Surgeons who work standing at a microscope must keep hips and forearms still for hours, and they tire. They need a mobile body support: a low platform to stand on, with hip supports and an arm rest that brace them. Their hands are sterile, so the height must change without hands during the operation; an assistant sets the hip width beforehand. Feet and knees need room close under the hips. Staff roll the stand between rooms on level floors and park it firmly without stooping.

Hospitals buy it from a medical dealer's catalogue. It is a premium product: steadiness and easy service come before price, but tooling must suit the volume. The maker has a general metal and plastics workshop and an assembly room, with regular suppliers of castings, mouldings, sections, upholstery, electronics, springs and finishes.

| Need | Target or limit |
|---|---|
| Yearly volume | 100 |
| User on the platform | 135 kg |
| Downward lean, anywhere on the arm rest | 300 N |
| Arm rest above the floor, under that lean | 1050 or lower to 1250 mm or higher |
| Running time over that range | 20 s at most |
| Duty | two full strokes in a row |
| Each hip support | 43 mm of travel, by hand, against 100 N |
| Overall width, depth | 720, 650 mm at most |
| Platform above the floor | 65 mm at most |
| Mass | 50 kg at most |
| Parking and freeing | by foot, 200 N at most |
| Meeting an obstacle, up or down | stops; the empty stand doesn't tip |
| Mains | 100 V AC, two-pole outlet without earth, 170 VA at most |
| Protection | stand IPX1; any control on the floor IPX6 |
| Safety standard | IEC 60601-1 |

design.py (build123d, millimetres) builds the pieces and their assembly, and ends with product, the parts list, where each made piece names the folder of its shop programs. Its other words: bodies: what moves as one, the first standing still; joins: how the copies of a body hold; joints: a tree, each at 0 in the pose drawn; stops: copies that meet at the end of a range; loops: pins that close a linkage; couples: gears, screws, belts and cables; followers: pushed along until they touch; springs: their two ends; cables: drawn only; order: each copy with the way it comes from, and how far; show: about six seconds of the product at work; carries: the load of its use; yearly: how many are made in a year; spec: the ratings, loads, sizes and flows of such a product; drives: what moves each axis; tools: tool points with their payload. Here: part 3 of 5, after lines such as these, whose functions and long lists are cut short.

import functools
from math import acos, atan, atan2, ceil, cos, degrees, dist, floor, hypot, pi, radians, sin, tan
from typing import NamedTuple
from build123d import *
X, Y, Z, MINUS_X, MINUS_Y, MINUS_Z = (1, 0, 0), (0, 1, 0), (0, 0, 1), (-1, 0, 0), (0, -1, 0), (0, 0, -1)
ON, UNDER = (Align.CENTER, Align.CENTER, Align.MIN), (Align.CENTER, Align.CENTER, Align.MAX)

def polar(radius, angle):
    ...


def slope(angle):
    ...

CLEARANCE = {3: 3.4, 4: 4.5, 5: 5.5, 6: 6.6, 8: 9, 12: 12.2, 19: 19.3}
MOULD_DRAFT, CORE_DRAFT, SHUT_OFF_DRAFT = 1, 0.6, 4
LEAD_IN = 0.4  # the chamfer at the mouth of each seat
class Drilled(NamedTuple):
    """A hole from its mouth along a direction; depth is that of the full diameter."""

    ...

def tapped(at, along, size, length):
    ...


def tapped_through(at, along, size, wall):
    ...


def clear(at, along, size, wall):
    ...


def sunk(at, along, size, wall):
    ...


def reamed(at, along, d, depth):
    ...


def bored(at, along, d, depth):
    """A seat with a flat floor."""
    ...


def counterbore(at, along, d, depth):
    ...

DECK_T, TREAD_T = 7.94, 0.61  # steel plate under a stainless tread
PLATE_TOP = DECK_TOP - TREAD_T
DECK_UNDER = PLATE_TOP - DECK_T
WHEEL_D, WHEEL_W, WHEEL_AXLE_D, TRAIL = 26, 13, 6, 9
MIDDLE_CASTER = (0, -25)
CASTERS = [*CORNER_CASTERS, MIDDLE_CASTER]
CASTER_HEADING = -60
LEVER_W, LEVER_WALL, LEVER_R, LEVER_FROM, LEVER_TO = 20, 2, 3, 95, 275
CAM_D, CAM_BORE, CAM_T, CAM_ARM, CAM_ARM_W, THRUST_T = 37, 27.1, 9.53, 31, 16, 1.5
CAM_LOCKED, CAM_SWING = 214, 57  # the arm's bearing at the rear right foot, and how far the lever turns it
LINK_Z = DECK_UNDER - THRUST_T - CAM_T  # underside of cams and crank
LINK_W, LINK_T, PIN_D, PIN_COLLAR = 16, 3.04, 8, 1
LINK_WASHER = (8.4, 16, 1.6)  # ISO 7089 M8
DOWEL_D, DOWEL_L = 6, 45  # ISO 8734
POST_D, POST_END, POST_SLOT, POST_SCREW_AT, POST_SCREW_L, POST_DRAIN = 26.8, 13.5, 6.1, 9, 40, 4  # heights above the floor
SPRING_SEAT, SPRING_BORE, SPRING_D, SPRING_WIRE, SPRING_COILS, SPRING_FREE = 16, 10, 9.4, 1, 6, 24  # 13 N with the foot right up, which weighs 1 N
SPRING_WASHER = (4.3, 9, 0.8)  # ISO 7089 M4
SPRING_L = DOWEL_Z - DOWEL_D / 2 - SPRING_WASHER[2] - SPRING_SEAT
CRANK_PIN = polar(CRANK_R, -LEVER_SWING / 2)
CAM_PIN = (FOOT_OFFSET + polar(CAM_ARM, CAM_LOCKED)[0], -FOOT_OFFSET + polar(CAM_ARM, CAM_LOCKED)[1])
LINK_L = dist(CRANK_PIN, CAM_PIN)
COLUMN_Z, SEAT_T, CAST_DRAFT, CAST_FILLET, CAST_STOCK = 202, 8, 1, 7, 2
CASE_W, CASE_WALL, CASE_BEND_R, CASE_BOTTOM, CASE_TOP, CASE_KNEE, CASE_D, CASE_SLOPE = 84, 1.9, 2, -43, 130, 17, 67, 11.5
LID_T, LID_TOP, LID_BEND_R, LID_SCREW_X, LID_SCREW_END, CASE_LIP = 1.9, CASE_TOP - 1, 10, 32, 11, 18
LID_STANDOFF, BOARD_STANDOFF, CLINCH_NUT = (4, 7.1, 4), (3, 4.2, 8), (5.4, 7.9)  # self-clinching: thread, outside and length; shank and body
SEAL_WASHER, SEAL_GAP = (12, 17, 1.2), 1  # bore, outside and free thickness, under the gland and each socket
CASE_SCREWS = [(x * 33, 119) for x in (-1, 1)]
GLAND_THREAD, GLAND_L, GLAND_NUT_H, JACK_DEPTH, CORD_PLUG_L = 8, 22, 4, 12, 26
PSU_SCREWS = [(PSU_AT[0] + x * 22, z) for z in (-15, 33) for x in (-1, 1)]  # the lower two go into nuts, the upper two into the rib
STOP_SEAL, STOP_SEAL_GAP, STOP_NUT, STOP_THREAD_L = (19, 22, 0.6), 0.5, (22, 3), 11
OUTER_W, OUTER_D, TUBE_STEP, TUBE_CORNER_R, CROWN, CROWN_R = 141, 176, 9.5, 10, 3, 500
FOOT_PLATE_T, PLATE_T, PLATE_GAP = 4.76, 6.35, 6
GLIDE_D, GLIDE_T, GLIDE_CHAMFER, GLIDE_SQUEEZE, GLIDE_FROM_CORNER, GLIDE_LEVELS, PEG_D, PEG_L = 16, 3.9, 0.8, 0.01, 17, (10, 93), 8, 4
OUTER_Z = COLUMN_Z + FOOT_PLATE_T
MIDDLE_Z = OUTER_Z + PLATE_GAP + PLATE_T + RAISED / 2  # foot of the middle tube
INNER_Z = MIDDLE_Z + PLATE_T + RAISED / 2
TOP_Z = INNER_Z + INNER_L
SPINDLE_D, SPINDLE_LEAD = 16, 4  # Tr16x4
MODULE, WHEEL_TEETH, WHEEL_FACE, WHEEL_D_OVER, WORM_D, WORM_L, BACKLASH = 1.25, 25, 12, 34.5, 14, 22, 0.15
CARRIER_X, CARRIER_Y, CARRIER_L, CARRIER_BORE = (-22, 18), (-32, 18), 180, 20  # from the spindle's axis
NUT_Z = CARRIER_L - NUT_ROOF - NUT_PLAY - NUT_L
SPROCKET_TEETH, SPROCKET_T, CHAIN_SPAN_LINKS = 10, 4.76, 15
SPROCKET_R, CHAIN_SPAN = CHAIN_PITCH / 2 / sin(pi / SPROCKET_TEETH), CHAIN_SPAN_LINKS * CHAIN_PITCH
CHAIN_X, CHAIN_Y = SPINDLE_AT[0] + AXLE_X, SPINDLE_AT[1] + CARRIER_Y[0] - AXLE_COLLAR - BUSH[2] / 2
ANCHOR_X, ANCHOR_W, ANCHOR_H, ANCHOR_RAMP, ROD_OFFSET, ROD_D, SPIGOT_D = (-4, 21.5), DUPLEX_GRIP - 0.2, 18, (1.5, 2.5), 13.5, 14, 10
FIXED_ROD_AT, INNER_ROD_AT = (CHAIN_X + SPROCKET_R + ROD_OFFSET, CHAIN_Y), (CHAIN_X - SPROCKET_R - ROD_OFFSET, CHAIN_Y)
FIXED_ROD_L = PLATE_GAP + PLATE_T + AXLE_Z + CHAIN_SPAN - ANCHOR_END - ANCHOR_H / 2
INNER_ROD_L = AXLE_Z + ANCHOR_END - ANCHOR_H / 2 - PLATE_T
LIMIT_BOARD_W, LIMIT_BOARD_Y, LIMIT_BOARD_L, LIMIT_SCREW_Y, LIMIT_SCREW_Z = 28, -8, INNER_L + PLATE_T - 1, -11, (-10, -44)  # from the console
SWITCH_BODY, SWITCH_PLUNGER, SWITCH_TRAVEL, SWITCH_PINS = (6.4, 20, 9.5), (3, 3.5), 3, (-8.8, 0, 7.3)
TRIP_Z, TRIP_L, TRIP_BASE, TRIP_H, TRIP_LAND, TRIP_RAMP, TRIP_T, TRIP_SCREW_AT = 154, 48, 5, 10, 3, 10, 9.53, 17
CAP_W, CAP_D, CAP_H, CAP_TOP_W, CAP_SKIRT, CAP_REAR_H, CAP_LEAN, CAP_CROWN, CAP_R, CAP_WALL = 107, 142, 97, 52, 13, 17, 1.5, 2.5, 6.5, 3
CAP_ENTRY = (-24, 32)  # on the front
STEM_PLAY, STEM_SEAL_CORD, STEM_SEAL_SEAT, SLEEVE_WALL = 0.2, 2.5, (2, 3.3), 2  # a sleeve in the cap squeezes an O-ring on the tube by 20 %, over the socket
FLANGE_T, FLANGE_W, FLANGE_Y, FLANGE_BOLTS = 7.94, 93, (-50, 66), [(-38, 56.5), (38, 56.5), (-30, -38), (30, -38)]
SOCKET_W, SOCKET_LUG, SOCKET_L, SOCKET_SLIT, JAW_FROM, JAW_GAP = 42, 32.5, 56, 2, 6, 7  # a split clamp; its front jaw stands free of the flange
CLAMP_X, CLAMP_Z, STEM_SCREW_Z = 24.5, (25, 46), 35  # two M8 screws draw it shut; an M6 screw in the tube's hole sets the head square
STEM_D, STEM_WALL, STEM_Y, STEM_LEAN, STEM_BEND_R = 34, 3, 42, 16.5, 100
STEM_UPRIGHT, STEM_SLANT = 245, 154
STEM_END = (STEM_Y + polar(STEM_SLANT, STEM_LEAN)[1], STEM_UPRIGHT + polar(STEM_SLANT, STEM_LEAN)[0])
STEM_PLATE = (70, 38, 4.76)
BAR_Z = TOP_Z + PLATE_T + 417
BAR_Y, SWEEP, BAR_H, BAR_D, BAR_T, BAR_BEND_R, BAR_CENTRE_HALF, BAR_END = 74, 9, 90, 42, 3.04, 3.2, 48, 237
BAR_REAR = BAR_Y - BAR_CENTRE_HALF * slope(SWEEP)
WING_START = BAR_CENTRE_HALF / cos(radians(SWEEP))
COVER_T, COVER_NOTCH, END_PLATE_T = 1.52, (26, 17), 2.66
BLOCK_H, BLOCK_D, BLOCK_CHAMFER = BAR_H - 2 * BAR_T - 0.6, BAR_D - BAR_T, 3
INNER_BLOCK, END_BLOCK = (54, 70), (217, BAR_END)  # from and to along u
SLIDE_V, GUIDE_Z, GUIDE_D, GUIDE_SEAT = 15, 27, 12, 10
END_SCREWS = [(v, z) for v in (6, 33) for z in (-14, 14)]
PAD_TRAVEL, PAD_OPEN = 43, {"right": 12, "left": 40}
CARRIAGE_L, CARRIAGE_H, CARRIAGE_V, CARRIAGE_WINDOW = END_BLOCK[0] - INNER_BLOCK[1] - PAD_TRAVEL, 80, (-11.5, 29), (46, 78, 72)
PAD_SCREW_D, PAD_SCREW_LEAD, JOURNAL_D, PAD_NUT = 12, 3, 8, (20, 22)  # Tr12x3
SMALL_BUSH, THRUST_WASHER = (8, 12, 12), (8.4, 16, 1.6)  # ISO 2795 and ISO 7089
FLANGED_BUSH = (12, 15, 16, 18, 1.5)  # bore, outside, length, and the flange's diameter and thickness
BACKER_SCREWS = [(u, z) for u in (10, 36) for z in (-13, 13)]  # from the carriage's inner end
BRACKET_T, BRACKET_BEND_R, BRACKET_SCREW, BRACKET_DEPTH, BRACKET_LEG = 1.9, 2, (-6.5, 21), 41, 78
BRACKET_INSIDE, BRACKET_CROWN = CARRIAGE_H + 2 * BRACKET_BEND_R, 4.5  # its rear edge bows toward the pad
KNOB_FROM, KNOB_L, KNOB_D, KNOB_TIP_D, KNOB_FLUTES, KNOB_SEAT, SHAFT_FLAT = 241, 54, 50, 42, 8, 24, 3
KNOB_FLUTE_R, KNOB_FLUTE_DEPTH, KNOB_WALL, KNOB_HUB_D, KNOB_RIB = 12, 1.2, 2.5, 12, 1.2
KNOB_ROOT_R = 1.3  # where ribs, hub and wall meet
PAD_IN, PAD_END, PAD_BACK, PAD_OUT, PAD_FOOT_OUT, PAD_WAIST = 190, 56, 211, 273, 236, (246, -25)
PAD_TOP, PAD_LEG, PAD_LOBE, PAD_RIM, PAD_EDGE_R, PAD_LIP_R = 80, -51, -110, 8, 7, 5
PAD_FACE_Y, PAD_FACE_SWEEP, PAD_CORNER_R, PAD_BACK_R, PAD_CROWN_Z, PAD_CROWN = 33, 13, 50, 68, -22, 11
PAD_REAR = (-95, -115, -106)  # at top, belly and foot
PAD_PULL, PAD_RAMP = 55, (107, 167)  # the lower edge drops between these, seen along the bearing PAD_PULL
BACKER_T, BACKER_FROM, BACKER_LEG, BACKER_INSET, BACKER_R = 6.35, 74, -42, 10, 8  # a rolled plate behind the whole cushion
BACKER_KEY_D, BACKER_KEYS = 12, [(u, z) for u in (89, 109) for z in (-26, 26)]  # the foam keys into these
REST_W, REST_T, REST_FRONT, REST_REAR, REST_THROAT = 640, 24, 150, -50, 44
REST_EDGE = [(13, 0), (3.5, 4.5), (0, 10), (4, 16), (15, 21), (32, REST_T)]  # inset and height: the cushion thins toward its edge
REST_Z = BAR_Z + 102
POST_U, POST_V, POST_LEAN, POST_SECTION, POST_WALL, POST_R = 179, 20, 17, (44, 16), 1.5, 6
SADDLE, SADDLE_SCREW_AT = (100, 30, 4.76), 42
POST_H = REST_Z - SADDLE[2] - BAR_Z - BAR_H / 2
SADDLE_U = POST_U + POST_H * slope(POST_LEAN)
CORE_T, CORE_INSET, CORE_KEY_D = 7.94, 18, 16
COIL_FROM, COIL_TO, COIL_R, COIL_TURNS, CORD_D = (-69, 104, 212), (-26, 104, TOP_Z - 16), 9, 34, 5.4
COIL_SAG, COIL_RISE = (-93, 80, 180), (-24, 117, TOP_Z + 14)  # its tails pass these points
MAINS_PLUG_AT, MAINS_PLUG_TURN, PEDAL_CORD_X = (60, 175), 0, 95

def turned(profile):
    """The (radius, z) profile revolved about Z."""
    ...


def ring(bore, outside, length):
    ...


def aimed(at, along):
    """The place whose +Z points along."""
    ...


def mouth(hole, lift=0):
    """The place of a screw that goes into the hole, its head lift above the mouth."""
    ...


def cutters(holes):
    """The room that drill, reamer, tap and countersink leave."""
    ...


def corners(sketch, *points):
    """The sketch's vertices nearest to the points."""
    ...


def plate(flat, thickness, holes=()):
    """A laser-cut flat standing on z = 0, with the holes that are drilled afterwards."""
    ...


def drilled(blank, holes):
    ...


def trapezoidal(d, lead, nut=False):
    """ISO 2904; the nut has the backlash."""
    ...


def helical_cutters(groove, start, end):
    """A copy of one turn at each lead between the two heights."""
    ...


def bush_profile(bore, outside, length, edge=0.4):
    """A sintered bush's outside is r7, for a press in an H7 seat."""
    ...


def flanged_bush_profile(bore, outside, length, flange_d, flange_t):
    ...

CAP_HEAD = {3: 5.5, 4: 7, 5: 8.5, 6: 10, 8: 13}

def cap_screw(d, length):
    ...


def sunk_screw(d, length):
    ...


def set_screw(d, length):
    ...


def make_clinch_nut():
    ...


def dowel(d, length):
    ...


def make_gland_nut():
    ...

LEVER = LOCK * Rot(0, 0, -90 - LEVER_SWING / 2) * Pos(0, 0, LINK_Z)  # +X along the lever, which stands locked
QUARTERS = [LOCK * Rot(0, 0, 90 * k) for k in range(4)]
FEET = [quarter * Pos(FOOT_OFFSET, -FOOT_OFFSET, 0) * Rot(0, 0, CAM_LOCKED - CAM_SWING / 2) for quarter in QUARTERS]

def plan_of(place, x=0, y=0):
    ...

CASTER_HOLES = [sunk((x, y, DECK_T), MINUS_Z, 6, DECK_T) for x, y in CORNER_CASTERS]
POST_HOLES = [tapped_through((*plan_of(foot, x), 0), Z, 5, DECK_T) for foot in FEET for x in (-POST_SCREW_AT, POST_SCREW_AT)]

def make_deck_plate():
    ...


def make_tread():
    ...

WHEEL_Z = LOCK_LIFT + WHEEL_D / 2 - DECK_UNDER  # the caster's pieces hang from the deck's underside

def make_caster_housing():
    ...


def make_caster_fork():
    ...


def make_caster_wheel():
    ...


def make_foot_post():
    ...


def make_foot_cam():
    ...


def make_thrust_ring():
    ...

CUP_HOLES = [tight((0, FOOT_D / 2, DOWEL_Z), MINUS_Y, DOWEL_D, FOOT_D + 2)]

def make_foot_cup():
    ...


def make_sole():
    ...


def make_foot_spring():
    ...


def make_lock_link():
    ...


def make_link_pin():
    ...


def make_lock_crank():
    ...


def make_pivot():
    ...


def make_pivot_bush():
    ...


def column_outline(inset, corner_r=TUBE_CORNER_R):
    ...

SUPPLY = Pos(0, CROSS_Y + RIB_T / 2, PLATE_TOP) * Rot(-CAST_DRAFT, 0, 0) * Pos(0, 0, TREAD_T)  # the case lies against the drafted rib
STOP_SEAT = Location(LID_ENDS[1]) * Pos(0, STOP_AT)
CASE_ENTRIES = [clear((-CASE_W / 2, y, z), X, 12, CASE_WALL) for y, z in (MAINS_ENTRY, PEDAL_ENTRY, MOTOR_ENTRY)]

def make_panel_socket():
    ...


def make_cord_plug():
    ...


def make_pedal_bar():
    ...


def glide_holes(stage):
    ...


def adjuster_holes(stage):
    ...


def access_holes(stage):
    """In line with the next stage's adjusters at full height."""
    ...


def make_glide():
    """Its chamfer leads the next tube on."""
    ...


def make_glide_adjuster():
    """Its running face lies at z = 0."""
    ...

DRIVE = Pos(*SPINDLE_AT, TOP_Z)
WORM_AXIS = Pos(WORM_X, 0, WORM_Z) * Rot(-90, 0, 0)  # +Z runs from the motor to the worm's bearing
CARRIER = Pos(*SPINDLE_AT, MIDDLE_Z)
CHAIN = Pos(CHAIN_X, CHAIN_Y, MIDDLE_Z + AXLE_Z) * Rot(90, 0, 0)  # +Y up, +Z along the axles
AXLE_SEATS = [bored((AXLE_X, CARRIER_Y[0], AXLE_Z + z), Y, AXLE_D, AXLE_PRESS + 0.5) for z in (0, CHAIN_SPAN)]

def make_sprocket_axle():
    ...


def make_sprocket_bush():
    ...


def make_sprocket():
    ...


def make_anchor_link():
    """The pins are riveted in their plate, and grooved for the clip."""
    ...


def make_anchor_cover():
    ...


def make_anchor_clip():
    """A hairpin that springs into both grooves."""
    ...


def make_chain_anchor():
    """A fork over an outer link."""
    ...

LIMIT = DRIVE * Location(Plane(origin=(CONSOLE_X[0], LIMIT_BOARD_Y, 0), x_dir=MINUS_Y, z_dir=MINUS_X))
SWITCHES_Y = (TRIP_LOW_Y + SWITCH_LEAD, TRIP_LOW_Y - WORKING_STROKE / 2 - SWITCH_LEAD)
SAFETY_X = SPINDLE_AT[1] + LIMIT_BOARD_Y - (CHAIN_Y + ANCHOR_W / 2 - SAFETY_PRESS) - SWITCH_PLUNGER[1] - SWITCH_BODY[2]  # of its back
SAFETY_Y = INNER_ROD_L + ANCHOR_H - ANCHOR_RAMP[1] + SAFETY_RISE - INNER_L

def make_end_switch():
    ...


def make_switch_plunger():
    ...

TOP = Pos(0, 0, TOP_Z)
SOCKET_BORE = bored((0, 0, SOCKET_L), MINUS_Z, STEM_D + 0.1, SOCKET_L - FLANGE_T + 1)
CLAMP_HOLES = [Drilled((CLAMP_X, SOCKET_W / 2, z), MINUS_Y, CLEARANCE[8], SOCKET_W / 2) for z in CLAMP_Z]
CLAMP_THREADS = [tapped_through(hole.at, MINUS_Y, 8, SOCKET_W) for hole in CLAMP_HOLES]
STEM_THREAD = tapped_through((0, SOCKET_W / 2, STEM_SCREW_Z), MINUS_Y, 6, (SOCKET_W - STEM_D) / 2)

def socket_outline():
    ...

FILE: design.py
def make_socket():
    with BuildPart() as part:
        extrude(socket_outline(), amount=SOCKET_L - FLANGE_T, dir=MINUS_Z)
        Box(SOCKET_W, SOCKET_SLIT, SOCKET_L, align=(Align.MIN, Align.CENTER, Align.MIN), mode=Mode.SUBTRACT)
        with Locations((JAW_FROM, 0, FLANGE_T)):
            Box(SOCKET_W, SOCKET_W, JAW_GAP, align=Align.MIN, mode=Mode.SUBTRACT)
        add(cutters([SOCKET_BORE, *CLAMP_HOLES, *CLAMP_THREADS, STEM_THREAD]), mode=Mode.SUBTRACT)
    return part.part


STEM_HOLES = [Drilled((0, STEM_D / 2, STEM_SCREW_Z), MINUS_Y, 6.2, STEM_WALL + 2)]


def make_stem():
    with BuildPart() as part:
        with BuildLine():
            FilletPolyline((0, 0, 0), (0, 0, STEM_UPRIGHT), (0, STEM_END[0] - STEM_Y, STEM_END[1]), radius=STEM_BEND_R)
        with BuildSketch():
            Circle(STEM_D / 2)
            Circle(STEM_D / 2 - STEM_WALL, mode=Mode.SUBTRACT)
        sweep()
        add(cutters(STEM_HOLES), mode=Mode.SUBTRACT)
    return part.part


STEM_TOP = Pos(0, STEM_END[0], TOP_Z + PLATE_T + STEM_END[1]) * Rot(-STEM_LEAN, 0, 0)
STEM_PLATE_REACH = (BAR_REAR + BAR_D - BAR_T - STEM_END[0]) / cos(radians(STEM_LEAN)) - STEM_PLATE[2] * slope(STEM_LEAN)  # to the crossbar's web


def stem_plate_flat():
    with BuildSketch() as flat:
        with Locations((0, STEM_PLATE_REACH)):
            RectangleRounded(*STEM_PLATE[:2], 2, align=(Align.CENTER, Align.MAX))
    return flat.sketch


def make_stem_plate():
    return plate(stem_plate_flat(), STEM_PLATE[2])


def cap_body(inset):
    front, half = CAP_D / 2 - inset, CAP_W / 2 - inset
    rear, peak = (CAP_REAR_H * slope(MOULD_DRAFT) - front, CAP_REAR_H - 0.6 * inset), (front - CAP_H * slope(CAP_LEAN), CAP_H - 1.7 * inset)
    with BuildPart() as body:
        with BuildSketch(Plane.YZ) as side:
            with BuildLine():
                Polyline(rear, (-front, 0), (-front, -10), (front, -10), (front, 0), peak)
                SagittaArc(rear, peak, CAP_CROWN)
            make_face()
            fillet(corners(side, rear, peak), CAP_R + 0.5 - inset)
        extrude(amount=CAP_W, both=True)
        with BuildSketch(Plane.XZ) as end:
            lean = (CAP_W - CAP_TOP_W) / 2 / (CAP_H - CAP_SKIRT)
            skirt = half - CAP_SKIRT * slope(MOULD_DRAFT)
            right = [(half + 20 * slope(MOULD_DRAFT), -20), (skirt, CAP_SKIRT), (skirt - lean * (CAP_H + 10 - CAP_SKIRT), CAP_H + 10)]
            Polygon(*right, *((-x, z) for x, z in right[::-1]), align=None)
            fillet(corners(end, right[1], (-half, CAP_SKIRT)), 40 - inset)
        extrude(amount=CAP_D, both=True, mode=Mode.INTERSECT)
        split(bisect_by=Plane.XY)
        fillet(body.edges().filter_by(lambda e: abs(e.center().X) > 10 and e.center().Z > 0.1 and abs(e.tangent_at().Y) + abs(e.tangent_at().Z) > 0.5 and not (abs(e.tangent_at().Y) > 0.999)), CAP_R - inset)
    return body.part


CAP_ENTRY_HOLE = Drilled((CAP_ENTRY[0], CAP_D / 2 - CAP_ENTRY[1] * slope(CAP_LEAN), CAP_ENTRY[1]), (0, *polar(-1, CAP_LEAN)), CLEARANCE[12], CAP_WALL + 1)
CAP_HOLES = [CAP_ENTRY_HOLE, *(Drilled((hole.at[0], CAP_D / 2, PLATE_T + hole.at[2]), MINUS_Y, CAP_HEAD[hole.tap] + 0.5, CAP_WALL + 3) for hole in (*CLAMP_THREADS, STEM_THREAD))]  # the screws' heads stand in these and keep the cap down


def make_coiled_cord():
    """As it hangs between its two plugs, in the product's frame."""
    length, low, high = dist(COIL_FROM, COIL_TO), SUPPLY * mouth(CASE_ENTRIES[2], SEAL_GAP + CORD_PLUG_L - 6), TOP * mouth(CAP_ENTRY_HOLE, SEAL_GAP + CORD_PLUG_L - 6)
    coil = Helix(length / COIL_TURNS, length, COIL_R, center=COIL_FROM, direction=Vector(COIL_TO) - Vector(COIL_FROM))
    with BuildPart() as part:
        with BuildLine() as path:
            lower = Line(low.position, low.position + Vector(MINUS_X) * 8)
            Spline(lower @ 1, COIL_SAG, coil @ 0, tangents=(MINUS_X, coil % 0))
            add(coil)
            upper = Line((high * Pos(0, 0, 8)).position, high.position)
            Spline(coil @ 1, COIL_RISE, upper @ 0, tangents=(coil % 1, upper % 0))
        with BuildSketch(Plane(origin=low.position, z_dir=MINUS_X)):
            Circle(CORD_D / 2)
        sweep(path=path.line)
    return part.part


def cap_hollow():
    """With a rebate that sits on the top plate, and a sleeve round the tube that holds the O-ring."""
    rebate, (radial, depth), foot = 2 * TUBE_STEP - 0.3, STEM_SEAL_SEAT, PLATE_T + SOCKET_L + 0.3
    seat, bore, rise = STEM_D / 2 + radial, STEM_D / 2 + STEM_PLAY, CAP_H - foot
    with BuildPart() as hollow:
        add(cap_body(CAP_WALL))
        loft([column_outline(rebate - PLATE_T * slope(MOULD_DRAFT)), Pos(0, 0, PLATE_T) * column_outline(rebate)], ruled=True)
        with Locations((0, STEM_Y, foot)):
            Cone(seat + SLEEVE_WALL, seat + SLEEVE_WALL + rise * slope(CORE_DRAFT), rise, align=ON, mode=Mode.SUBTRACT)
            add(turned([(0, 0), (seat + LEAD_IN, 0), (seat, LEAD_IN), (seat, depth), (bore + (rise - depth) * slope(CORE_DRAFT), depth), (bore, rise), (0, rise)]))
    return hollow.part


def cap_moulding():
    with BuildPart() as part:
        add(cap_body(0))
        add(cap_hollow(), mode=Mode.SUBTRACT)
    return part.part


def make_stem_seal():
    with BuildPart() as part:
        Torus((STEM_D + STEM_SEAL_CORD) / 2, STEM_SEAL_CORD / 2)
    return part.part


def make_cap():
    return drilled(cap_moulding(), CAP_HOLES)


# ==== Crossbar; the left wing and its slide are the right ones turned over
SIDES = {"right": 1, "left": -1}
WINGS = {name: Pos(0, BAR_Y, BAR_Z) * Rot(0, 90 - 90 * side, 0) * Rot(0, 0, -SWEEP) for name, side in SIDES.items()}
CENTRE = Pos(0, BAR_REAR, BAR_Z)
MITRE = BAR_D * slope(SWEEP / 2)
CENTRE_PLAN = [(-BAR_CENTRE_HALF, 0), (BAR_CENTRE_HALF, 0), (BAR_CENTRE_HALF + MITRE, BAR_D), (-BAR_CENTRE_HALF - MITRE, BAR_D)]
WING_PLAN = [(WING_START, 0), (BAR_END, 0), (BAR_END, BAR_D), (WING_START - MITRE, BAR_D)]
STEM_NOTCH_W = STEM_D + 0.2
STEM_NOTCH_Y = STEM_END[0] - BAR_REAR - (TOP_Z + PLATE_T + STEM_END[1] - BAR_Z + BAR_H / 2 - BAR_T) * slope(STEM_LEAN) + 0.8
BLOCK_SCREWS = [((a + b) / 2, z) for a, b in (INNER_BLOCK, END_BLOCK) for z in (-GUIDE_Z, GUIDE_Z)]


def channel(plan):
    """The crossbar's section, open to the rear, cut to a plan."""
    with BuildPart() as part:
        with BuildSketch(Plane.YZ) as section:
            Rectangle(BAR_D, BAR_H, align=(Align.MIN, Align.CENTER))
            fillet(section.vertices().group_by(Axis.X)[-1], BAR_BEND_R + BAR_T)
            with BuildSketch(mode=Mode.SUBTRACT) as room:
                Rectangle(BAR_D - BAR_T, BAR_H - 2 * BAR_T, align=(Align.MIN, Align.CENTER))
                fillet(room.vertices().group_by(Axis.X)[-1], BAR_BEND_R)
        extrude(amount=2 * BAR_END, both=True)
        with BuildSketch():
            Polygon(*plan, align=None)
        extrude(amount=BAR_H, both=True, mode=Mode.INTERSECT)
    return part.part


def make_bar_centre():
    with BuildPart() as part:
        add(channel(CENTRE_PLAN))
        with BuildSketch():
            SlotCenterToCenter(2 * STEM_NOTCH_Y, STEM_NOTCH_W, rotation=90)
        extrude(amount=-BAR_H, mode=Mode.SUBTRACT)
    return part.part


def make_bar_wing():
    with BuildPart() as part:
        add(channel(WING_PLAN))
        with Locations(*(aimed((u, BAR_D, z), Y) for u, z in BLOCK_SCREWS)):
            Cylinder(CLEARANCE[5] / 2, 2 * BAR_T, mode=Mode.SUBTRACT)
    return part.part


def bar_cover_flat():
    height = BAR_H - BAR_T
    with BuildSketch() as flat:
        Rectangle(2 * BAR_CENTRE_HALF, height)
        with Locations((0, -height / 2)):
            RectangleRounded(COVER_NOTCH[0], 2 * COVER_NOTCH[1], 9, mode=Mode.SUBTRACT)
    return flat.sketch


def make_bar_cover():
    return plate(bar_cover_flat(), COVER_T)


def make_rest_post():
    with BuildPart() as part:
        with BuildSketch(Plane.XY.offset(-POST_H)):
            RectangleRounded(*POST_SECTION, POST_R)
            RectangleRounded(POST_SECTION[0] - 2 * POST_WALL, POST_SECTION[1] - 2 * POST_WALL, POST_R - POST_WALL, mode=Mode.SUBTRACT)
        extrude(amount=3 * POST_H)
        with Locations(Rot(0, -POST_LEAN, 0)):
            Box(4 * POST_H, POST_H, POST_H, align=ON, mode=Mode.INTERSECT)
    return part.part


def upright(side, u, z):
    """A place on a wing's centre line with +X outward and +Z up."""
    return Pos(0, BAR_Y, z) * Rot(0, 0, -side * SWEEP) * Pos(side * u, POST_V, 0) * Rot(0, 0, 90 - 90 * side)


SADDLES = [upright(side, SADDLE_U, REST_Z - SADDLE[2]) for side in SIDES.values()]
REST_SCREWS = [plan_of(saddle, x) for saddle in SADDLES for x in (-SADDLE_SCREW_AT, SADDLE_SCREW_AT)]


def saddle_flat():
    with BuildSketch() as flat:
        RectangleRounded(*SADDLE[:2], 10)
        with Locations((-SADDLE_SCREW_AT, 0), (SADDLE_SCREW_AT, 0)):
            Circle(CLEARANCE[5] / 2, mode=Mode.SUBTRACT)
        Circle(2.5, mode=Mode.SUBTRACT)  # vents the post
    return flat.sketch


def make_rest_saddle():
    return plate(saddle_flat(), SADDLE[2])


# ==== Arm rest
REST_FRONT_R, REST_SHOULDER_R, REST_END_R, REST_HOLLOW_R, REST_THROAT_R = 950, 95, 58, 100, 430

def rest_outline(inset=0):
    """Tangent arcs: the long front, the shoulder, the round end, and the hollow that fits the surgeon."""
    half = REST_W / 2
    front, throat = Vector(0, REST_FRONT - REST_FRONT_R), Vector(0, REST_THROAT - REST_THROAT_R)
    shoulder = Vector(half - REST_SHOULDER_R, front.Y + ((REST_FRONT_R - REST_SHOULDER_R) ** 2 - (half - REST_SHOULDER_R) ** 2) ** 0.5)
    drop = shoulder.Y - REST_REAR - REST_END_R
    end = Vector(shoulder.X + ((REST_SHOULDER_R - REST_END_R) ** 2 - drop**2) ** 0.5, REST_REAR + REST_END_R)
    a, b, c = REST_THROAT_R - REST_HOLLOW_R, (end - throat).length, REST_HOLLOW_R + REST_END_R
    hollow = throat + (end - throat).normalized().rotate(Axis.Z, degrees(acos((a * a + b * b - c * c) / (2 * a * b)))) * a
    toward = lambda centre, other, r: centre + (other - centre).normalized() * r
    joints = [toward(front, shoulder, REST_FRONT_R - inset), toward(shoulder, end, REST_SHOULDER_R - inset), toward(end, hollow, REST_END_R - inset), toward(throat, hollow, REST_THROAT_R + inset), (0, REST_THROAT + inset)]
    with BuildSketch() as outline:
        with BuildLine():
            at, heading = (0, REST_FRONT - inset), X
            for joint in joints:
                arc = TangentArc(at, joint, tangent=heading)
                at, heading = joint, arc % 1
            mirror(about=Plane.YZ)
        make_face()
    return outline.sketch


CORE_HOLES = [tapped_through((x, y, 0), Z, 5, CORE_T) for x, y in REST_SCREWS]


def rest_core_flat():
    with BuildSketch() as flat:
        add(rest_outline(CORE_INSET))
        with Locations(*((x, 97 - x * x / 1600) for x in range(-120, 121, 60))):  # the foam keys into these
            Circle(CORE_KEY_D / 2, mode=Mode.SUBTRACT)
    return flat.sketch


def make_rest_core():
    return plate(rest_core_flat(), CORE_T, CORE_HOLES)


def rest_body():
    with BuildPart() as body:
        loft([Pos(0, 0, z) * rest_outline(inset) for inset, z in REST_EDGE])
    return body.part


def make_rest():
    with BuildPart() as part:
        add(rest_body())
        extrude(rest_core_flat(), amount=CORE_T, dir=Z, mode=Mode.SUBTRACT)
    return part.part


# ==== Pad slides, in a wing's frame
GUIDES = [(SLIDE_V, z) for z in (-GUIDE_Z, GUIDE_Z)]
WASHER_SEAT = (16.5, THRUST_WASHER[2] + 0.1)


def block_outline():
    with BuildSketch() as outline:
        Rectangle(BLOCK_D, BLOCK_H, align=(Align.MIN, Align.CENTER))
        chamfer(outline.vertices().group_by(Axis.X)[-1], BLOCK_CHAMFER)
    return outline.sketch


def block_holes(span, face, inward, guide_depth):
    """Seats for the guide rods and the screw's bush, from the face toward the carriage; threads from the front."""
    length = span[1] - span[0]
    seats = [*(reamed((face, v, z), inward, GUIDE_D, guide_depth) for v, z in GUIDES), counterbore((face, SLIDE_V, 0), inward, *WASHER_SEAT),
             reamed((face + inward[0] * WASHER_SEAT[1], SLIDE_V, 0), inward, SMALL_BUSH[1], length)]
    return seats, [tapped((sum(span) / 2, BLOCK_D, z), MINUS_Y, 5, 11.5) for z in (-GUIDE_Z, GUIDE_Z)]


def block(span, holes):
    with BuildPart() as part:
        extrude(Plane.YZ.offset(span[0]) * block_outline(), amount=span[1] - span[0], dir=X)
        add(cutters(holes), mode=Mode.SUBTRACT)
    return part.part


INNER_SEATS, INNER_THREADS = block_holes(INNER_BLOCK, INNER_BLOCK[1], MINUS_X, GUIDE_SEAT + 1)
END_SEATS, END_THREADS = block_holes(END_BLOCK, END_BLOCK[0], X, END_BLOCK[1] - END_BLOCK[0] + 2)
GUIDE_LOCKS = [tapped_through((sum(END_BLOCK) / 2, 0, z), Y, 5, SLIDE_V - GUIDE_D / 2) for _, z in GUIDES]
END_PLATE_THREADS = [tapped((BAR_END, v, z), MINUS_X, 3, 7) for v, z in END_SCREWS]


def make_inner_block():
    return block(INNER_BLOCK, INNER_SEATS + INNER_THREADS)


def make_end_block():
    return block(END_BLOCK, END_SEATS + END_THREADS + GUIDE_LOCKS + END_PLATE_THREADS)


END_PLATE_HOLES = [sunk((v, z, END_PLATE_T), MINUS_Z, 3, END_PLATE_T) for v, z in END_SCREWS]


def end_plate_flat():
    with BuildSketch() as flat:
        Rectangle(BAR_D, BAR_H, align=(Align.MIN, Align.CENTER))
        fillet(flat.vertices().group_by(Axis.X)[-1], BAR_BEND_R + BAR_T)
        with Locations((SLIDE_V, 0)):
            Circle(JOURNAL_D / 2 + 0.5, mode=Mode.SUBTRACT)
    return flat.sketch


def make_end_plate():
    return plate(end_plate_flat(), END_PLATE_T, END_PLATE_HOLES)


GUIDE_FROM = INNER_BLOCK[1] - GUIDE_SEAT
GUIDE_L = BAR_END - GUIDE_FROM
GUIDE_PROFILE = [(0, 0), (GUIDE_D / 2 - 0.6, 0), (GUIDE_D / 2 - 0.02, 0.6), (GUIDE_D / 2 - 0.02, GUIDE_L - 0.6), (GUIDE_D / 2 - 0.6, GUIDE_L), (0, GUIDE_L)]


def make_guide_rod():
    return turned(GUIDE_PROFILE)


JOURNAL_R, PAD_THREAD = JOURNAL_D / 2 - 0.025, (INNER_BLOCK[1] - 0.1, END_BLOCK[0])
PAD_SCREW_END = KNOB_FROM + KNOB_SEAT
CENTRE_HOLE_D = 3  # 60 degrees, for the tailstock
PAD_SCREW_PROFILE = [(CENTRE_HOLE_D / 2, INNER_BLOCK[0] + 2), (JOURNAL_R - 0.5, INNER_BLOCK[0] + 2), (JOURNAL_R, INNER_BLOCK[0] + 2.5), (JOURNAL_R, PAD_THREAD[0]), (PAD_SCREW_D / 2 - 0.6, PAD_THREAD[0]), (PAD_SCREW_D / 2, PAD_THREAD[0] + 0.6),
                     (PAD_SCREW_D / 2, PAD_THREAD[1] - 0.6), (PAD_SCREW_D / 2 - 0.6, PAD_THREAD[1]), (JOURNAL_R, PAD_THREAD[1]), (JOURNAL_R, PAD_SCREW_END - 0.4), (JOURNAL_R - 0.4, PAD_SCREW_END), (0, PAD_SCREW_END)]
KNOB_THREAD = tapped((0, 0, PAD_SCREW_END), MINUS_Z, 4, 10.5)


def make_pad_screw():
    """Along Z, at the heights that are its places along the wing."""
    with BuildPart() as part:
        add(Rot(0, 0, 45) * turned([(0, INNER_BLOCK[0] + 2 + CENTRE_HOLE_D / 2 / slope(30)), *PAD_SCREW_PROFILE]))
        add(helical_cutters(trapezoidal(PAD_SCREW_D, PAD_SCREW_LEAD), *PAD_THREAD), mode=Mode.SUBTRACT)
        with Locations(*((x * (SHAFT_FLAT + JOURNAL_D / 2), 0, KNOB_FROM + 2) for x in (-1, 1))):
            Box(JOURNAL_D, JOURNAL_D, KNOB_SEAT, align=ON, mode=Mode.SUBTRACT)
        add(cutters([KNOB_THREAD]), mode=Mode.SUBTRACT)
    return part.part


PAD_NUT_R, PAD_NUT_GROOVE = PAD_NUT[0] / 2 - 0.02, trapezoidal(PAD_SCREW_D, PAD_SCREW_LEAD, nut=True)
PAD_NUT_MOUTH = [(PAD_NUT_GROOVE.root_d / 2 + 0.2, 0), (PAD_NUT_GROOVE.crest_d / 2, 1.1)]
PAD_NUT_OUTSIDE = [(PAD_NUT_R - 0.5, 0), (PAD_NUT_R, 0.5), (PAD_NUT_R, PAD_NUT[1] - 0.5), (PAD_NUT_R - 0.5, PAD_NUT[1])]
PAD_NUT_DIMPLE = Drilled((0, PAD_NUT[0] / 2, PAD_NUT[1] / 2), MINUS_Y, 4.1, 1.6)  # takes the tip of the set screw that keeps the nut from turning or leaving


def make_pad_nut():
    with BuildPart() as part:
        add(Rot(0, 0, 45) * turned([*PAD_NUT_MOUTH[::-1], *PAD_NUT_OUTSIDE, *((r, PAD_NUT[1] - z) for r, z in PAD_NUT_MOUTH)]))
        add(helical_cutters(PAD_NUT_GROOVE, 0, PAD_NUT[1]), mode=Mode.SUBTRACT)
        add(cutters([PAD_NUT_DIMPLE]), mode=Mode.SUBTRACT)
    return part.part


KNOB_SCREW_L = 35
KNOB_SCREW_Z = KNOB_SEAT + KNOB_SCREW_L - 9
KNOB_TAPER = (KNOB_D - KNOB_TIP_D) / 2 / KNOB_L


def knob_pocket():
    # cored out between the hub, the wall and two of the four ribs
    roof = KNOB_L - KNOB_WALL
    inside, gain = KNOB_D / 2 - KNOB_FLUTE_DEPTH - KNOB_WALL, roof * slope(CORE_DRAFT)
    with BuildPart() as pocket:
        with BuildSketch(Plane.XZ) as room:
            Polygon((KNOB_HUB_D / 2, 0), (inside, 0), (inside - KNOB_TAPER * roof, roof), (KNOB_HUB_D / 2 + gain, roof), align=None)
            fillet(corners(room, (KNOB_D, roof)), 3.5)
        revolve(axis=Axis.Z, revolution_arc=90)
        with BuildSketch(Plane.XZ, Plane.YZ):
            Polygon((-KNOB_RIB / 2, 0), (KNOB_RIB / 2, 0), (KNOB_RIB / 2 + gain, roof), (-KNOB_RIB / 2 - gain, roof), align=None)
        extrude(amount=KNOB_D, both=True, mode=Mode.SUBTRACT)
        fillet([edge for edge in pocket.edges() if edge.center().Z > 1 and min(edge.center().X, edge.center().Y) < KNOB_HUB_D / 2], KNOB_ROOT_R)
    return pocket.part


def make_knob():
    play = KNOB_SEAT * slope(CORE_DRAFT)  # the shaft's end sits tight
    with BuildPart() as part:
        Cone(KNOB_D / 2, KNOB_TIP_D / 2, KNOB_L, align=ON)
        fillet(part.edges().sort_by(Axis.Z)[-1], 6)
        with PolarLocations(KNOB_D / 2 + KNOB_FLUTE_R - KNOB_FLUTE_DEPTH, KNOB_FLUTES, 180 / KNOB_FLUTES):
            with Locations(Rot(0, -degrees(atan(KNOB_TAPER)), 0)):
                Cylinder(KNOB_FLUTE_R, 3 * KNOB_L, mode=Mode.SUBTRACT)
        pocket = knob_pocket()
        with PolarLocations(0, 4):
            add(pocket, mode=Mode.SUBTRACT)
        with BuildSketch():
            Circle(JOURNAL_D / 2 + play)
        extrude(amount=2.5, taper=CORE_DRAFT, mode=Mode.SUBTRACT)
        with BuildSketch():
            Circle(JOURNAL_D / 2 + play)
            Rectangle(2 * (SHAFT_FLAT + play), 2 * JOURNAL_D, mode=Mode.INTERSECT)
        extrude(amount=KNOB_SEAT, taper=CORE_DRAFT, mode=Mode.SUBTRACT)
        Cone(CLEARANCE[4] / 2 + KNOB_L * slope(CORE_DRAFT), CLEARANCE[4] / 2, KNOB_L, align=ON, mode=Mode.SUBTRACT)
        with Locations((0, 0, KNOB_SCREW_Z)):
            Cone(3.7, 3.7 + KNOB_L * slope(MOULD_DRAFT), KNOB_L, align=ON, mode=Mode.SUBTRACT)
    return part.part


# The carriage has its origin at its inner end
FLANGE_SEAT = (FLANGED_BUSH[3] + 0.5, FLANGED_BUSH[4] + 0.1)
CARRIAGE_ENDS = [(0, X), (CARRIAGE_L, MINUS_X)]
CARRIAGE_FLANGE_SEATS = [counterbore((u, v, z), inward, *FLANGE_SEAT) for u, inward in CARRIAGE_ENDS for v, z in GUIDES]
CARRIAGE_BUSH_SEATS = [reamed((u + inward[0] * FLANGE_SEAT[1], v, z), inward, FLANGED_BUSH[1], CARRIAGE_L) for u, inward in CARRIAGE_ENDS for v, z in GUIDES]
CARRIAGE_NUT_SEAT = bored((CARRIAGE_L, SLIDE_V, 0), MINUS_X, *PAD_NUT)
CARRIAGE_SCREW_WAY = Drilled((CARRIAGE_L, SLIDE_V, 0), MINUS_X, PAD_SCREW_D + 1, CARRIAGE_L + 1)
CARRIAGE_NUT_LOCK = tapped_through((CARRIAGE_L - PAD_NUT[1] / 2, CARRIAGE_V[1], 0), MINUS_Y, 4, CARRIAGE_V[1] - SLIDE_V - PAD_NUT[0] / 2)
CARRIAGE_BACKER_HOLES = [clear((u, CARRIAGE_V[1], z), MINUS_Y, 4, CARRIAGE_V[1] - CARRIAGE_V[0]) for u, z in BACKER_SCREWS]
CARRIAGE_HEAD_SEATS = [counterbore(hole.at, MINUS_Y, 8, 1.5) for hole in CARRIAGE_BACKER_HOLES]
CARRIAGE_BRACKET_THREADS = [tapped((CARRIAGE_L, BRACKET_SCREW[0], z), MINUS_X, 4, 8) for z in (-BRACKET_SCREW[1], BRACKET_SCREW[1])]


def make_carriage():
    start, end, height = CARRIAGE_WINDOW
    with BuildPart() as part:
        with Locations((0, CARRIAGE_V[0], 0)):
            Box(CARRIAGE_L, CARRIAGE_V[1] - CARRIAGE_V[0], CARRIAGE_H, align=(Align.MIN, Align.MIN, Align.CENTER))
        with BuildSketch(Plane.XZ):
            with Locations(((start + end) / 2, 0)):
                RectangleRounded(end - start, height, 8)
        extrude(amount=CARRIAGE_H, both=True, mode=Mode.SUBTRACT)
        add(cutters([*CARRIAGE_FLANGE_SEATS, *CARRIAGE_BUSH_SEATS, CARRIAGE_NUT_SEAT, CARRIAGE_SCREW_WAY, CARRIAGE_NUT_LOCK, *CARRIAGE_BACKER_HOLES, *CARRIAGE_HEAD_SEATS, *CARRIAGE_BRACKET_THREADS]), mode=Mode.SUBTRACT)
    return part.part


# ==== Pads, their backers and brackets; x and y as the right pad stands wide open
OPEN_CARRIAGE = Pos(0, BAR_Y, 0) * Rot(0, 0, -SWEEP) * Pos(INNER_BLOCK[1] + PAD_TRAVEL, 0, 0)


def back_y(x, inset=0):
    """The pad's back lies on the carriage."""
    return BAR_Y + (CARRIAGE_V[0] - inset) / cos(radians(SWEEP)) - x * slope(SWEEP)


def face_y(x):
    return PAD_FACE_Y - (x - PAD_END) * slope(PAD_FACE_SWEEP)


def behind_pad(inset):
    """In plan, all that lies outside the pad's back, or outside a line inset deep in the pad."""
    x = PAD_BACK - inset
    with BuildSketch() as plan:
        Polygon((x, -200), (400, -200), (400, 200), (-40, 200), (-40, back_y(-40, inset)), (x, back_y(x, inset)), align=None)
        fillet(corners(plan, (x, back_y(x, inset))), PAD_BACK_R - inset)
    return plan.sketch


def pad_side(inset):
    top, belly, foot = (y + inset for y in PAD_REAR)
    with BuildSketch() as side:
        with BuildLine():
            ThreePointArc((top, PAD_TOP - inset), (belly, PAD_CROWN_Z - 6), (foot, PAD_LOBE - inset))
            Polyline((foot, PAD_LOBE - inset), (100, PAD_LOBE - inset), (100, PAD_TOP - inset), (top, PAD_TOP - inset))
        make_face()
        fillet(side.vertices().sort_by(Axis.X)[:2], 12 - inset)
    return Plane.YZ * side.sketch


def pad_plan():
    """The top lip's outline."""
    with BuildSketch() as plan:
        Polygon((0, -150), (PAD_OUT + 2, -150), (PAD_OUT + 2, back_y(PAD_OUT + 2)), (0, back_y(0)), align=None)
        fillet(corners(plan, (PAD_OUT, back_y(PAD_OUT))), 45)
    return plan.sketch


@functools.cache
def pad_body():
    """A crowned cushion that wraps the hip, with a lip that turns outward along its top and rear."""
    below, above = PAD_LOBE - 14, PAD_TOP + 10
    with BuildPart() as pad:
        extrude(pad_side(0), amount=PAD_OUT + 10, dir=X)
        with BuildSketch(Plane.XZ) as flare:  # the flare of the rear lip
            foot, lip = (PAD_FOOT_OUT, PAD_LOBE - 2), PAD_TOP + 0.1
            with BuildLine():
                Polyline((PAD_OUT, PAD_TOP - PAD_RIM), (PAD_OUT, lip), (PAD_END, lip), (PAD_END, foot[1]), foot)
                ThreePointArc(foot, PAD_WAIST, (PAD_OUT, PAD_TOP - PAD_RIM))
            make_face()
            fillet(corners(flare, foot), 16)
            fillet(corners(flare, (PAD_OUT, lip)), PAD_LIP_R)
        extrude(amount=200, both=True, mode=Mode.INTERSECT)
        extrude(pad_plan(), amount=200, both=True, mode=Mode.INTERSECT)
        with BuildSketch(Plane(origin=(0, 0, 0), x_dir=(*polar(1, PAD_PULL - 90), 0), z_dir=(*polar(-1, PAD_PULL), 0))) as edge:  # room for the thigh
            Polygon((-160, PAD_LEG), (-160, below), (200, below), (200, PAD_LOBE), (PAD_RAMP[1], PAD_LOBE), (PAD_RAMP[0], PAD_LEG), align=None)
            fillet(corners(edge, (PAD_RAMP[1], PAD_LOBE)), 25)
            fillet(corners(edge, (PAD_RAMP[0], PAD_LEG)), 35)
        extrude(amount=400, both=True, mode=Mode.SUBTRACT)
        with BuildLine() as path:  # the crowned face
            FilletPolyline((PAD_IN, -140), (PAD_IN, face_y(PAD_IN)), (20, face_y(20)), radius=PAD_CORNER_R)
        with BuildSketch(Plane.XZ.offset(140)):
            with BuildLine():
                ThreePointArc((PAD_IN + PAD_CROWN + 1, above), (PAD_IN, PAD_CROWN_Z), (PAD_IN + PAD_CROWN - 1, below))
                Polyline((PAD_IN + PAD_CROWN - 1, below), (PAD_IN - 30, below), (PAD_IN - 30, above), (PAD_IN + PAD_CROWN + 1, above))
            make_face()
        sweep(path=path.line, mode=Mode.SUBTRACT)
        with BuildSketch():
            Polygon((0, -150), (PAD_IN - 15, -150), (PAD_IN - 15, face_y(PAD_IN) - 22), (0, face_y(0) - 22), align=None)
        extrude(amount=200, both=True, mode=Mode.SUBTRACT)
        fillet(pad.edges().filter_by(Axis.Y).group_by(Axis.X)[0], PAD_EDGE_R + 2)
        fillet(pad.faces().filter_by(GeomType.EXTRUSION)[0].edges().sort_by(Axis.Z)[-1], PAD_EDGE_R)
        with BuildPart(mode=Mode.SUBTRACT):  # hollow behind the lips
            extrude(behind_pad(0), amount=200, both=True)
            extrude(pad_side(PAD_RIM), amount=400, dir=X, mode=Mode.INTERSECT)
    return pad.part


BACKER_HOLES = [tapped_through(tuple((OPEN_CARRIAGE * Pos(u, CARRIAGE_V[0], z)).position), (*polar(-1, 90 - SWEEP), 0), 4, BACKER_T) for u, z in BACKER_SCREWS]


# The backer's front leg lies on the carriage; it rolls round the hip into the cheek, and its lower edge drops on the way
BACKER_TURN, BACKER_TOP, BACKER_FOOT = 90 - SWEEP, PAD_TOP - BACKER_INSET, PAD_LOBE + BACKER_INSET
ROLL_AT = (PAD_BACK - PAD_BACK_R, back_y(PAD_BACK) - PAD_BACK_R * slope(BACKER_TURN / 2))
BACKER_FRONT = Plane(origin=(Pos(0, BAR_Y) * Rot(0, 0, -SWEEP) * Pos(0, CARRIAGE_V[0])).position, x_dir=(*polar(1, -SWEEP), 0), z_dir=(*polar(-1, BACKER_TURN), 0))
BACKER_CHEEK = Plane(origin=(PAD_BACK, ROLL_AT[1], 0), x_dir=MINUS_Y, z_dir=MINUS_X)
ROLL_FROM = BACKER_FRONT.to_local_coords(Vector(ROLL_AT)).X


def backer_leg():
    with BuildSketch() as leg:
        with Locations((BACKER_FROM, BACKER_LEG)):
            Rectangle(ROLL_FROM - BACKER_FROM, BACKER_TOP - BACKER_LEG, align=Align.MIN)
        fillet(leg.vertices().group_by(Axis.X)[0], BACKER_R)
        with Locations(*BACKER_KEYS):
            Circle(BACKER_KEY_D / 2, mode=Mode.SUBTRACT)
    return leg.sketch


def backer_cheek():
    top, belly, foot = (ROLL_AT[1] - y - BACKER_INSET for y in PAD_REAR)
    with BuildSketch() as cheek:
        with BuildLine():
            ThreePointArc((top, BACKER_TOP), (belly, PAD_CROWN_Z - 6), (foot, BACKER_FOOT))
            Polyline((foot, BACKER_FOOT), (0, BACKER_FOOT), (0, BACKER_TOP), (top, BACKER_TOP))
        make_face()
        fillet(cheek.vertices().sort_by(Axis.X)[-2:], BACKER_R)
    return cheek.sketch


@functools.cache
def backer_blank():
    rise, middle = BACKER_LEG - BACKER_FOOT, PAD_BACK_R - BACKER_T / 2
    section = Plane.XZ.shift_origin((middle, 0, BACKER_FOOT))
    with BuildPart() as roll:
        with BuildSketch(section):
            Rectangle(BACKER_T, BACKER_TOP - BACKER_FOOT, align=(Align.CENTER, Align.MIN))
        revolve(axis=Axis.Z, revolution_arc=BACKER_TURN)
        with BuildLine():
            Helix(rise * 360 / BACKER_TURN, rise, middle, center=(0, 0, BACKER_FOOT))
        with BuildSketch(section):
            Rectangle(2 * BACKER_T, rise + 1, align=(Align.CENTER, Align.MAX))
        sweep(is_frenet=True, mode=Mode.SUBTRACT)
    with BuildPart() as part:
        add(Pos(*ROLL_AT) * roll.part)
        extrude(BACKER_FRONT * backer_leg(), amount=BACKER_T, dir=BACKER_FRONT.z_dir)
        extrude(BACKER_CHEEK * backer_cheek(), amount=BACKER_T, dir=BACKER_CHEEK.z_dir)
    return part.part


def make_pad_backer():
    return drilled(backer_blank(), BACKER_HOLES)


def make_left_pad_backer():
    with BuildPart() as part:
        add(mirror(make_pad_backer(), Plane.YZ, mode=Mode.PRIVATE))
    return part.part


def make_right_pad():
    with BuildPart() as part:
        add(pad_body())
        add(backer_blank(), mode=Mode.SUBTRACT)
    return part.part


def make_left_pad():
    with BuildPart() as part:
        add(mirror(make_right_pad(), Plane.YZ, mode=Mode.PRIVATE))
    return part.part


def bracket_plan():
    """The bracket's top and bottom fill the gap between crossbar and pad; in the carriage's frame."""
    with BuildSketch() as plan:
        with Locations((CARRIAGE_L + BRACKET_T, -1)):
            Rectangle(BRACKET_LEG, BRACKET_DEPTH, align=(Align.MAX, Align.MAX))
        add(OPEN_CARRIAGE.inverse() * behind_pad(-0.4), mode=Mode.INTERSECT)
    return plan.sketch


def bracket_crown():
    """In the web's flat, whose x runs from the crossbar to the rear."""
    ends = [(1 + BRACKET_DEPTH, k * CARRIAGE_H / 2) for k in (-1, 1)]
    with BuildSketch() as crown:
        with BuildLine():
            ThreePointArc(ends[0], (ends[0][0] + BRACKET_CROWN, 0), ends[1])
            Line(*ends)
        make_face()
    return crown.sketch


def bracket(screw_z):
    with BuildPart() as part:
        with BuildSketch(Plane.XZ) as section:
            Rectangle(CARRIAGE_L + BRACKET_T, BRACKET_INSIDE + 2 * BRACKET_T, align=(Align.MIN, Align.CENTER))
            fillet(section.vertices().group_by(Axis.X)[-1], BRACKET_BEND_R + BRACKET_T)
            with BuildSketch(mode=Mode.SUBTRACT) as room:
                Rectangle(CARRIAGE_L, BRACKET_INSIDE, align=(Align.MIN, Align.CENTER))
                fillet(room.vertices().group_by(Axis.X)[-1], BRACKET_BEND_R)
        extrude(amount=100, both=True)
        extrude(bracket_plan(), amount=BAR_H, both=True, mode=Mode.INTERSECT)
        extrude(Plane((CARRIAGE_L + BRACKET_T, 0, 0), MINUS_Y, MINUS_X) * bracket_crown(), amount=BRACKET_T, dir=MINUS_X)
        with Locations(aimed((CARRIAGE_L, BRACKET_SCREW[0], screw_z), X)):
            Cylinder(CLEARANCE[4] / 2, 3 * BRACKET_T, mode=Mode.SUBTRACT)
    return part.part


def make_right_bracket():
    return bracket(BRACKET_SCREW[1])


def make_left_bracket():
    return bracket(-BRACKET_SCREW[1])


# ==== Where the copies stand
def in_holes(frame, holes, lift=0):
    return [frame * mouth(hole, lift) for hole in holes]


def in_each(frames, places):
    return [frame * place for frame in frames for place in places]


def across(hole, length):
    """The place of a pin that lies in a cross hole, as far from one end as from the other."""
    return aimed(hole.at, hole.along) * Pos(0, 0, (hole.depth - 2 - length) / 2)


def in_dimple(hole, dimple_r, mouth_r, length):
    """The place of a set screw whose tip sits in a lead nut's dimple."""
    return mouth(hole, dimple_r - 1.6 - 0.6 * (0.05 + 0.12 * hole.tap) + length - mouth_r)


def in_mesh(nut_z, lead):
    """How far a screw is turned when its nut begins at that height."""
    return (180 - 360 * nut_z / lead) % 360


def xyz(place, x=0, y=0, z=0):
    return [round(c, 3) for c in (place * Pos(x, y, z)).position]


def way(place, direction):
    return [round(c, 5) for c in (place * Pos(*direction)).position - place.position]


DECK, PEDESTAL, FOOT_PLATE = Pos(0, 0, DECK_UNDER), Pos(0, 0, PLATE_TOP), Pos(0, 0, COLUMN_Z)
MIDDLE, INNER, MIDDLE_PLATE, INNER_PLATE = (Pos(0, 0, z) for z in (MIDDLE_Z, INNER_Z, MIDDLE_Z - PLATE_T, INNER_Z - PLATE_T))
SWIVELS = [DECK * Pos(x, y) * Rot(0, 0, CASTER_HEADING) for x, y in CASTERS]
WHEELS = [swivel * aimed((TRAIL, 0, WHEEL_Z), Y) for swivel in SWIVELS]
CAMS = [foot * Pos(0, 0, LINK_Z) * Rot(0, 0, CAM_SWING / 2) for foot in FEET]
LINKS = in_each(QUARTERS, [Pos(*CRANK_PIN, LINK_Z - PIN_COLLAR - LINK_T) * Rot(0, 0, degrees(atan2(CAM_PIN[1] - CRANK_PIN[1], CAM_PIN[0] - CRANK_PIN[0])))])
LINK_PINS = [link * Pos(x, 0, LINK_T + PIN_COLLAR) for x in (0, LINK_L) for link in LINKS]  # on the crank, then on the cams
LEVER_TUBE = LEVER * Pos(0, 0, -LEVER_W / 2)
GLIDES = in_holes(MIDDLE, glide_holes(1)) + in_holes(INNER, glide_holes(2))
ADJUSTERS = in_holes(MIDDLE, adjuster_holes(1), GLIDE_T) + in_holes(INNER, adjuster_holes(2), GLIDE_T)
ACCESS_PLUGS = in_holes(Pos(0, 0, OUTER_Z), access_holes(0)) + in_holes(MIDDLE, access_holes(1))
SPINDLE_TURN = in_mesh(MIDDLE_Z + NUT_Z - TOP_Z, SPINDLE_LEAD)
SPINDLE, MOTOR = DRIVE * Rot(0, 0, SPINDLE_TURN), DRIVE * WORM_AXIS
ROTOR = MOTOR * Rot(0, 0, WHEEL_TEETH * SPINDLE_TURN)
AXLES = in_holes(CARRIER, AXLE_SEATS)
SPROCKETS = [CHAIN * Pos(0, y, -SPROCKET_T / 2) for y in (0, CHAIN_SPAN)]
ANCHORS = [Pos(CHAIN_X + SPROCKET_R, CHAIN_Y, OUTER_Z + FIXED_ROD_L + ANCHOR_H / 2), Pos(CHAIN_X - SPROCKET_R, CHAIN_Y, INNER_Z + INNER_ROD_L + ANCHOR_H / 2) * Rot(0, 0, 180)]
ANCHOR_LINKS = [Pos(anchor.position) * Rot(90, 0, 0) for anchor in ANCHORS]  # their clips face away from the carrier
ANCHOR_SPRING = Pos(*INNER_ROD_AT, INNER_Z + INNER_ROD_L + ANCHOR_H)
TRIP = CARRIER * Location(Plane(origin=(CARRIER_X[0], LIMIT_BOARD_Y + TRIP_T / 2, TRIP_Z), x_dir=Z, z_dir=MINUS_Y))
SWITCHES = [LIMIT * Pos(0, y, 0) * Rot(0, 180, 0) for y in SWITCHES_Y]
SAFETY_SWITCH = LIMIT * Pos(SAFETY_X, SAFETY_Y, -SWITCH_BODY[0] / 2) * Rot(0, 90, 0)
STOP_SWITCH = SUPPLY * STOP_SEAT * Pos(0, 0, LID_T + STOP_SEAL_GAP)
FLANGE = TOP * Pos(0, 0, PLATE_T)
WING_FRAMES = list(WINGS.values())
ALONG_WING = Location(Plane(origin=(0, SLIDE_V, 0), x_dir=MINUS_Z, z_dir=X))
PAD_SCREWS = [WINGS[name] * ALONG_WING * Rot(0, 0, in_mesh(INNER_BLOCK[1] + PAD_OPEN[name] + CARRIAGE_L - PAD_NUT[1], PAD_SCREW_LEAD)) for name in SIDES]
CARRIAGES = [WINGS[name] * Pos(INNER_BLOCK[1] + PAD_OPEN[name], 0, 0) for name in SIDES]
PADS = [Pos(side * polar(PAD_OPEN[name] - PAD_TRAVEL, -SWEEP)[0], polar(PAD_OPEN[name] - PAD_TRAVEL, -SWEEP)[1], BAR_Z) for name, side in SIDES.items()]
END_PLATES = in_each(WING_FRAMES, [Location(Plane.YZ.offset(BAR_END))])
WASHER_AT = (INNER_BLOCK[1] - WASHER_SEAT[1], END_BLOCK[0] + WASHER_SEAT[1] - THRUST_WASHER[2])
SMALL_BUSH_AT = (INNER_BLOCK[1] - WASHER_SEAT[1] - SMALL_BUSH[2], END_BLOCK[0] + WASHER_SEAT[1])
ENTRIES = [*in_holes(SUPPLY, CASE_ENTRIES), TOP * mouth(CAP_ENTRY_HOLE)]  # mains cord, foot switch, and both ends of the coiled cord
GLAND, PEDAL_JACK, *CORD_JACKS = (entry * Pos(0, 0, SEAL_GAP) for entry in ENTRIES)
GLAND_NUTS = [entry * Pos(0, 0, -wall) for entry, wall in zip(ENTRIES, (CASE_WALL, CASE_WALL, CASE_WALL, CAP_WALL))]
CHEEKS = [SUPPLY * Location(Plane.YZ.offset(x)) for x in (-CASE_W / 2, CASE_W / 2 - CASE_WALL)]
CASE_NUTS = [*(aimed((x, CASE_WALL, z), Y) for x, z in CASE_SCREWS), *(aimed((x, 0, z), MINUS_Y) for x, z in PSU_SCREWS[:2])]
MAINS_PLUG = Pos(*MAINS_PLUG_AT) * Rot(0, 0, MAINS_PLUG_TURN)

if __name__ == "__main__":
    caster_housing, caster_fork, caster_wheel = make_caster_housing(), make_caster_fork(), make_caster_wheel()
    foot_post, foot_cam, thrust_ring, foot_cup, sole, foot_spring = make_foot_post(), make_foot_cam(), make_thrust_ring(), make_foot_cup(), make_sole(), make_foot_spring()
    lock_link, link_pin, glide, axle, sprocket, anchor = make_lock_link(), make_link_pin(), make_glide(), make_sprocket_axle(), make_sprocket(), make_chain_anchor()
    sprocket_bush, flanged_bush, small_bush, washer = make_sprocket_bush(), turned(flanged_bush_profile(*FLANGED_BUSH)), turned(bush_profile(*SMALL_BUSH)), ring(*THRUST_WASHER)
    adjuster, anchor_link, anchor_cover, anchor_clip, spring_washer, link_washer = make_glide_adjuster(), make_anchor_link(), make_anchor_cover(), make_anchor_clip(), ring(*SPRING_WASHER), ring(*LINK_WASHER)
    clinch_nut, lid_standoff, board_standoff, panel_socket, cord_plug = make_clinch_nut(), ring(*LID_STANDOFF), ring(*BOARD_STANDOFF), make_panel_socket(), make_cord_plug()
    end_switch, switch_plunger, pedal_bar, gland_nut, seal_washer = make_end_switch(), make_switch_plunger(), make_pedal_bar(), make_gland_nut(), ring(*SEAL_WASHER)
    bar_wing, rest_post, rest_saddle, inner_block, end_block, end_plate = make_bar_wing(), make_rest_post(), make_rest_saddle(), make_inner_block(), make_end_block(), make_end_plate()

    guide_rod, pad_screw, pad_nut, knob, carriage = make_guide_rod(), make_pad_screw(), make_pad_nut(), make_knob(), make_carriage()
    assembly = Compound(children=[
        DECK * make_deck_plate(),  # Deck plate-1
        Pos(0, 0, PLATE_TOP) * make_tread(),  # Tread-1
        *[place * caster_housing for place in SWIVELS],  # Caster housing
        *[place * caster_fork for place in SWIVELS],  # Caster fork
        *[place * caster_wheel for place in WHEELS],  # Caster wheel
        *[place * sunk_screw(6, 16) for place in in_holes(DECK, CASTER_HOLES)],  # Caster screw
        DECK * Pos(*MIDDLE_CASTER, DECK_T - 0.5) * set_screw(6, 16),  # Caster stud-1
        *[place * foot_post for place in FEET],  # Foot post
        *[place * cap_screw(5, POST_SCREW_L) for place in in_holes(DECK, POST_HOLES, DECK_UNDER - POST_END)],  # Post screw
        *[place * Pos(0, 0, CAM_T) * thrust_ring for place in CAMS],  # Thrust ring
        *[place * foot_cam for place in CAMS],  # Foot cam
        *[place * foot_cup for place in FEET],  # Foot cup
        *[place * sole for place in FEET],  # Sole
        *[place * across(CUP_HOLES[0], DOWEL_L) * dowel(DOWEL_D, DOWEL_L) for place in FEET],  # Foot dowel
        *[place * Pos(0, 0, SPRING_SEAT) * foot_spring for place in FEET],  # Foot spring
        *[place * Pos(0, 0, SPRING_SEAT + SPRING_L) * spring_washer for place in FEET],  # Spring washer
        LEVER * make_lock_crank(),  # Lock crank-1
        LEVER * make_pivot_bush(),  # Pivot bush-1
        LEVER * make_pivot(),  # Pivot-1
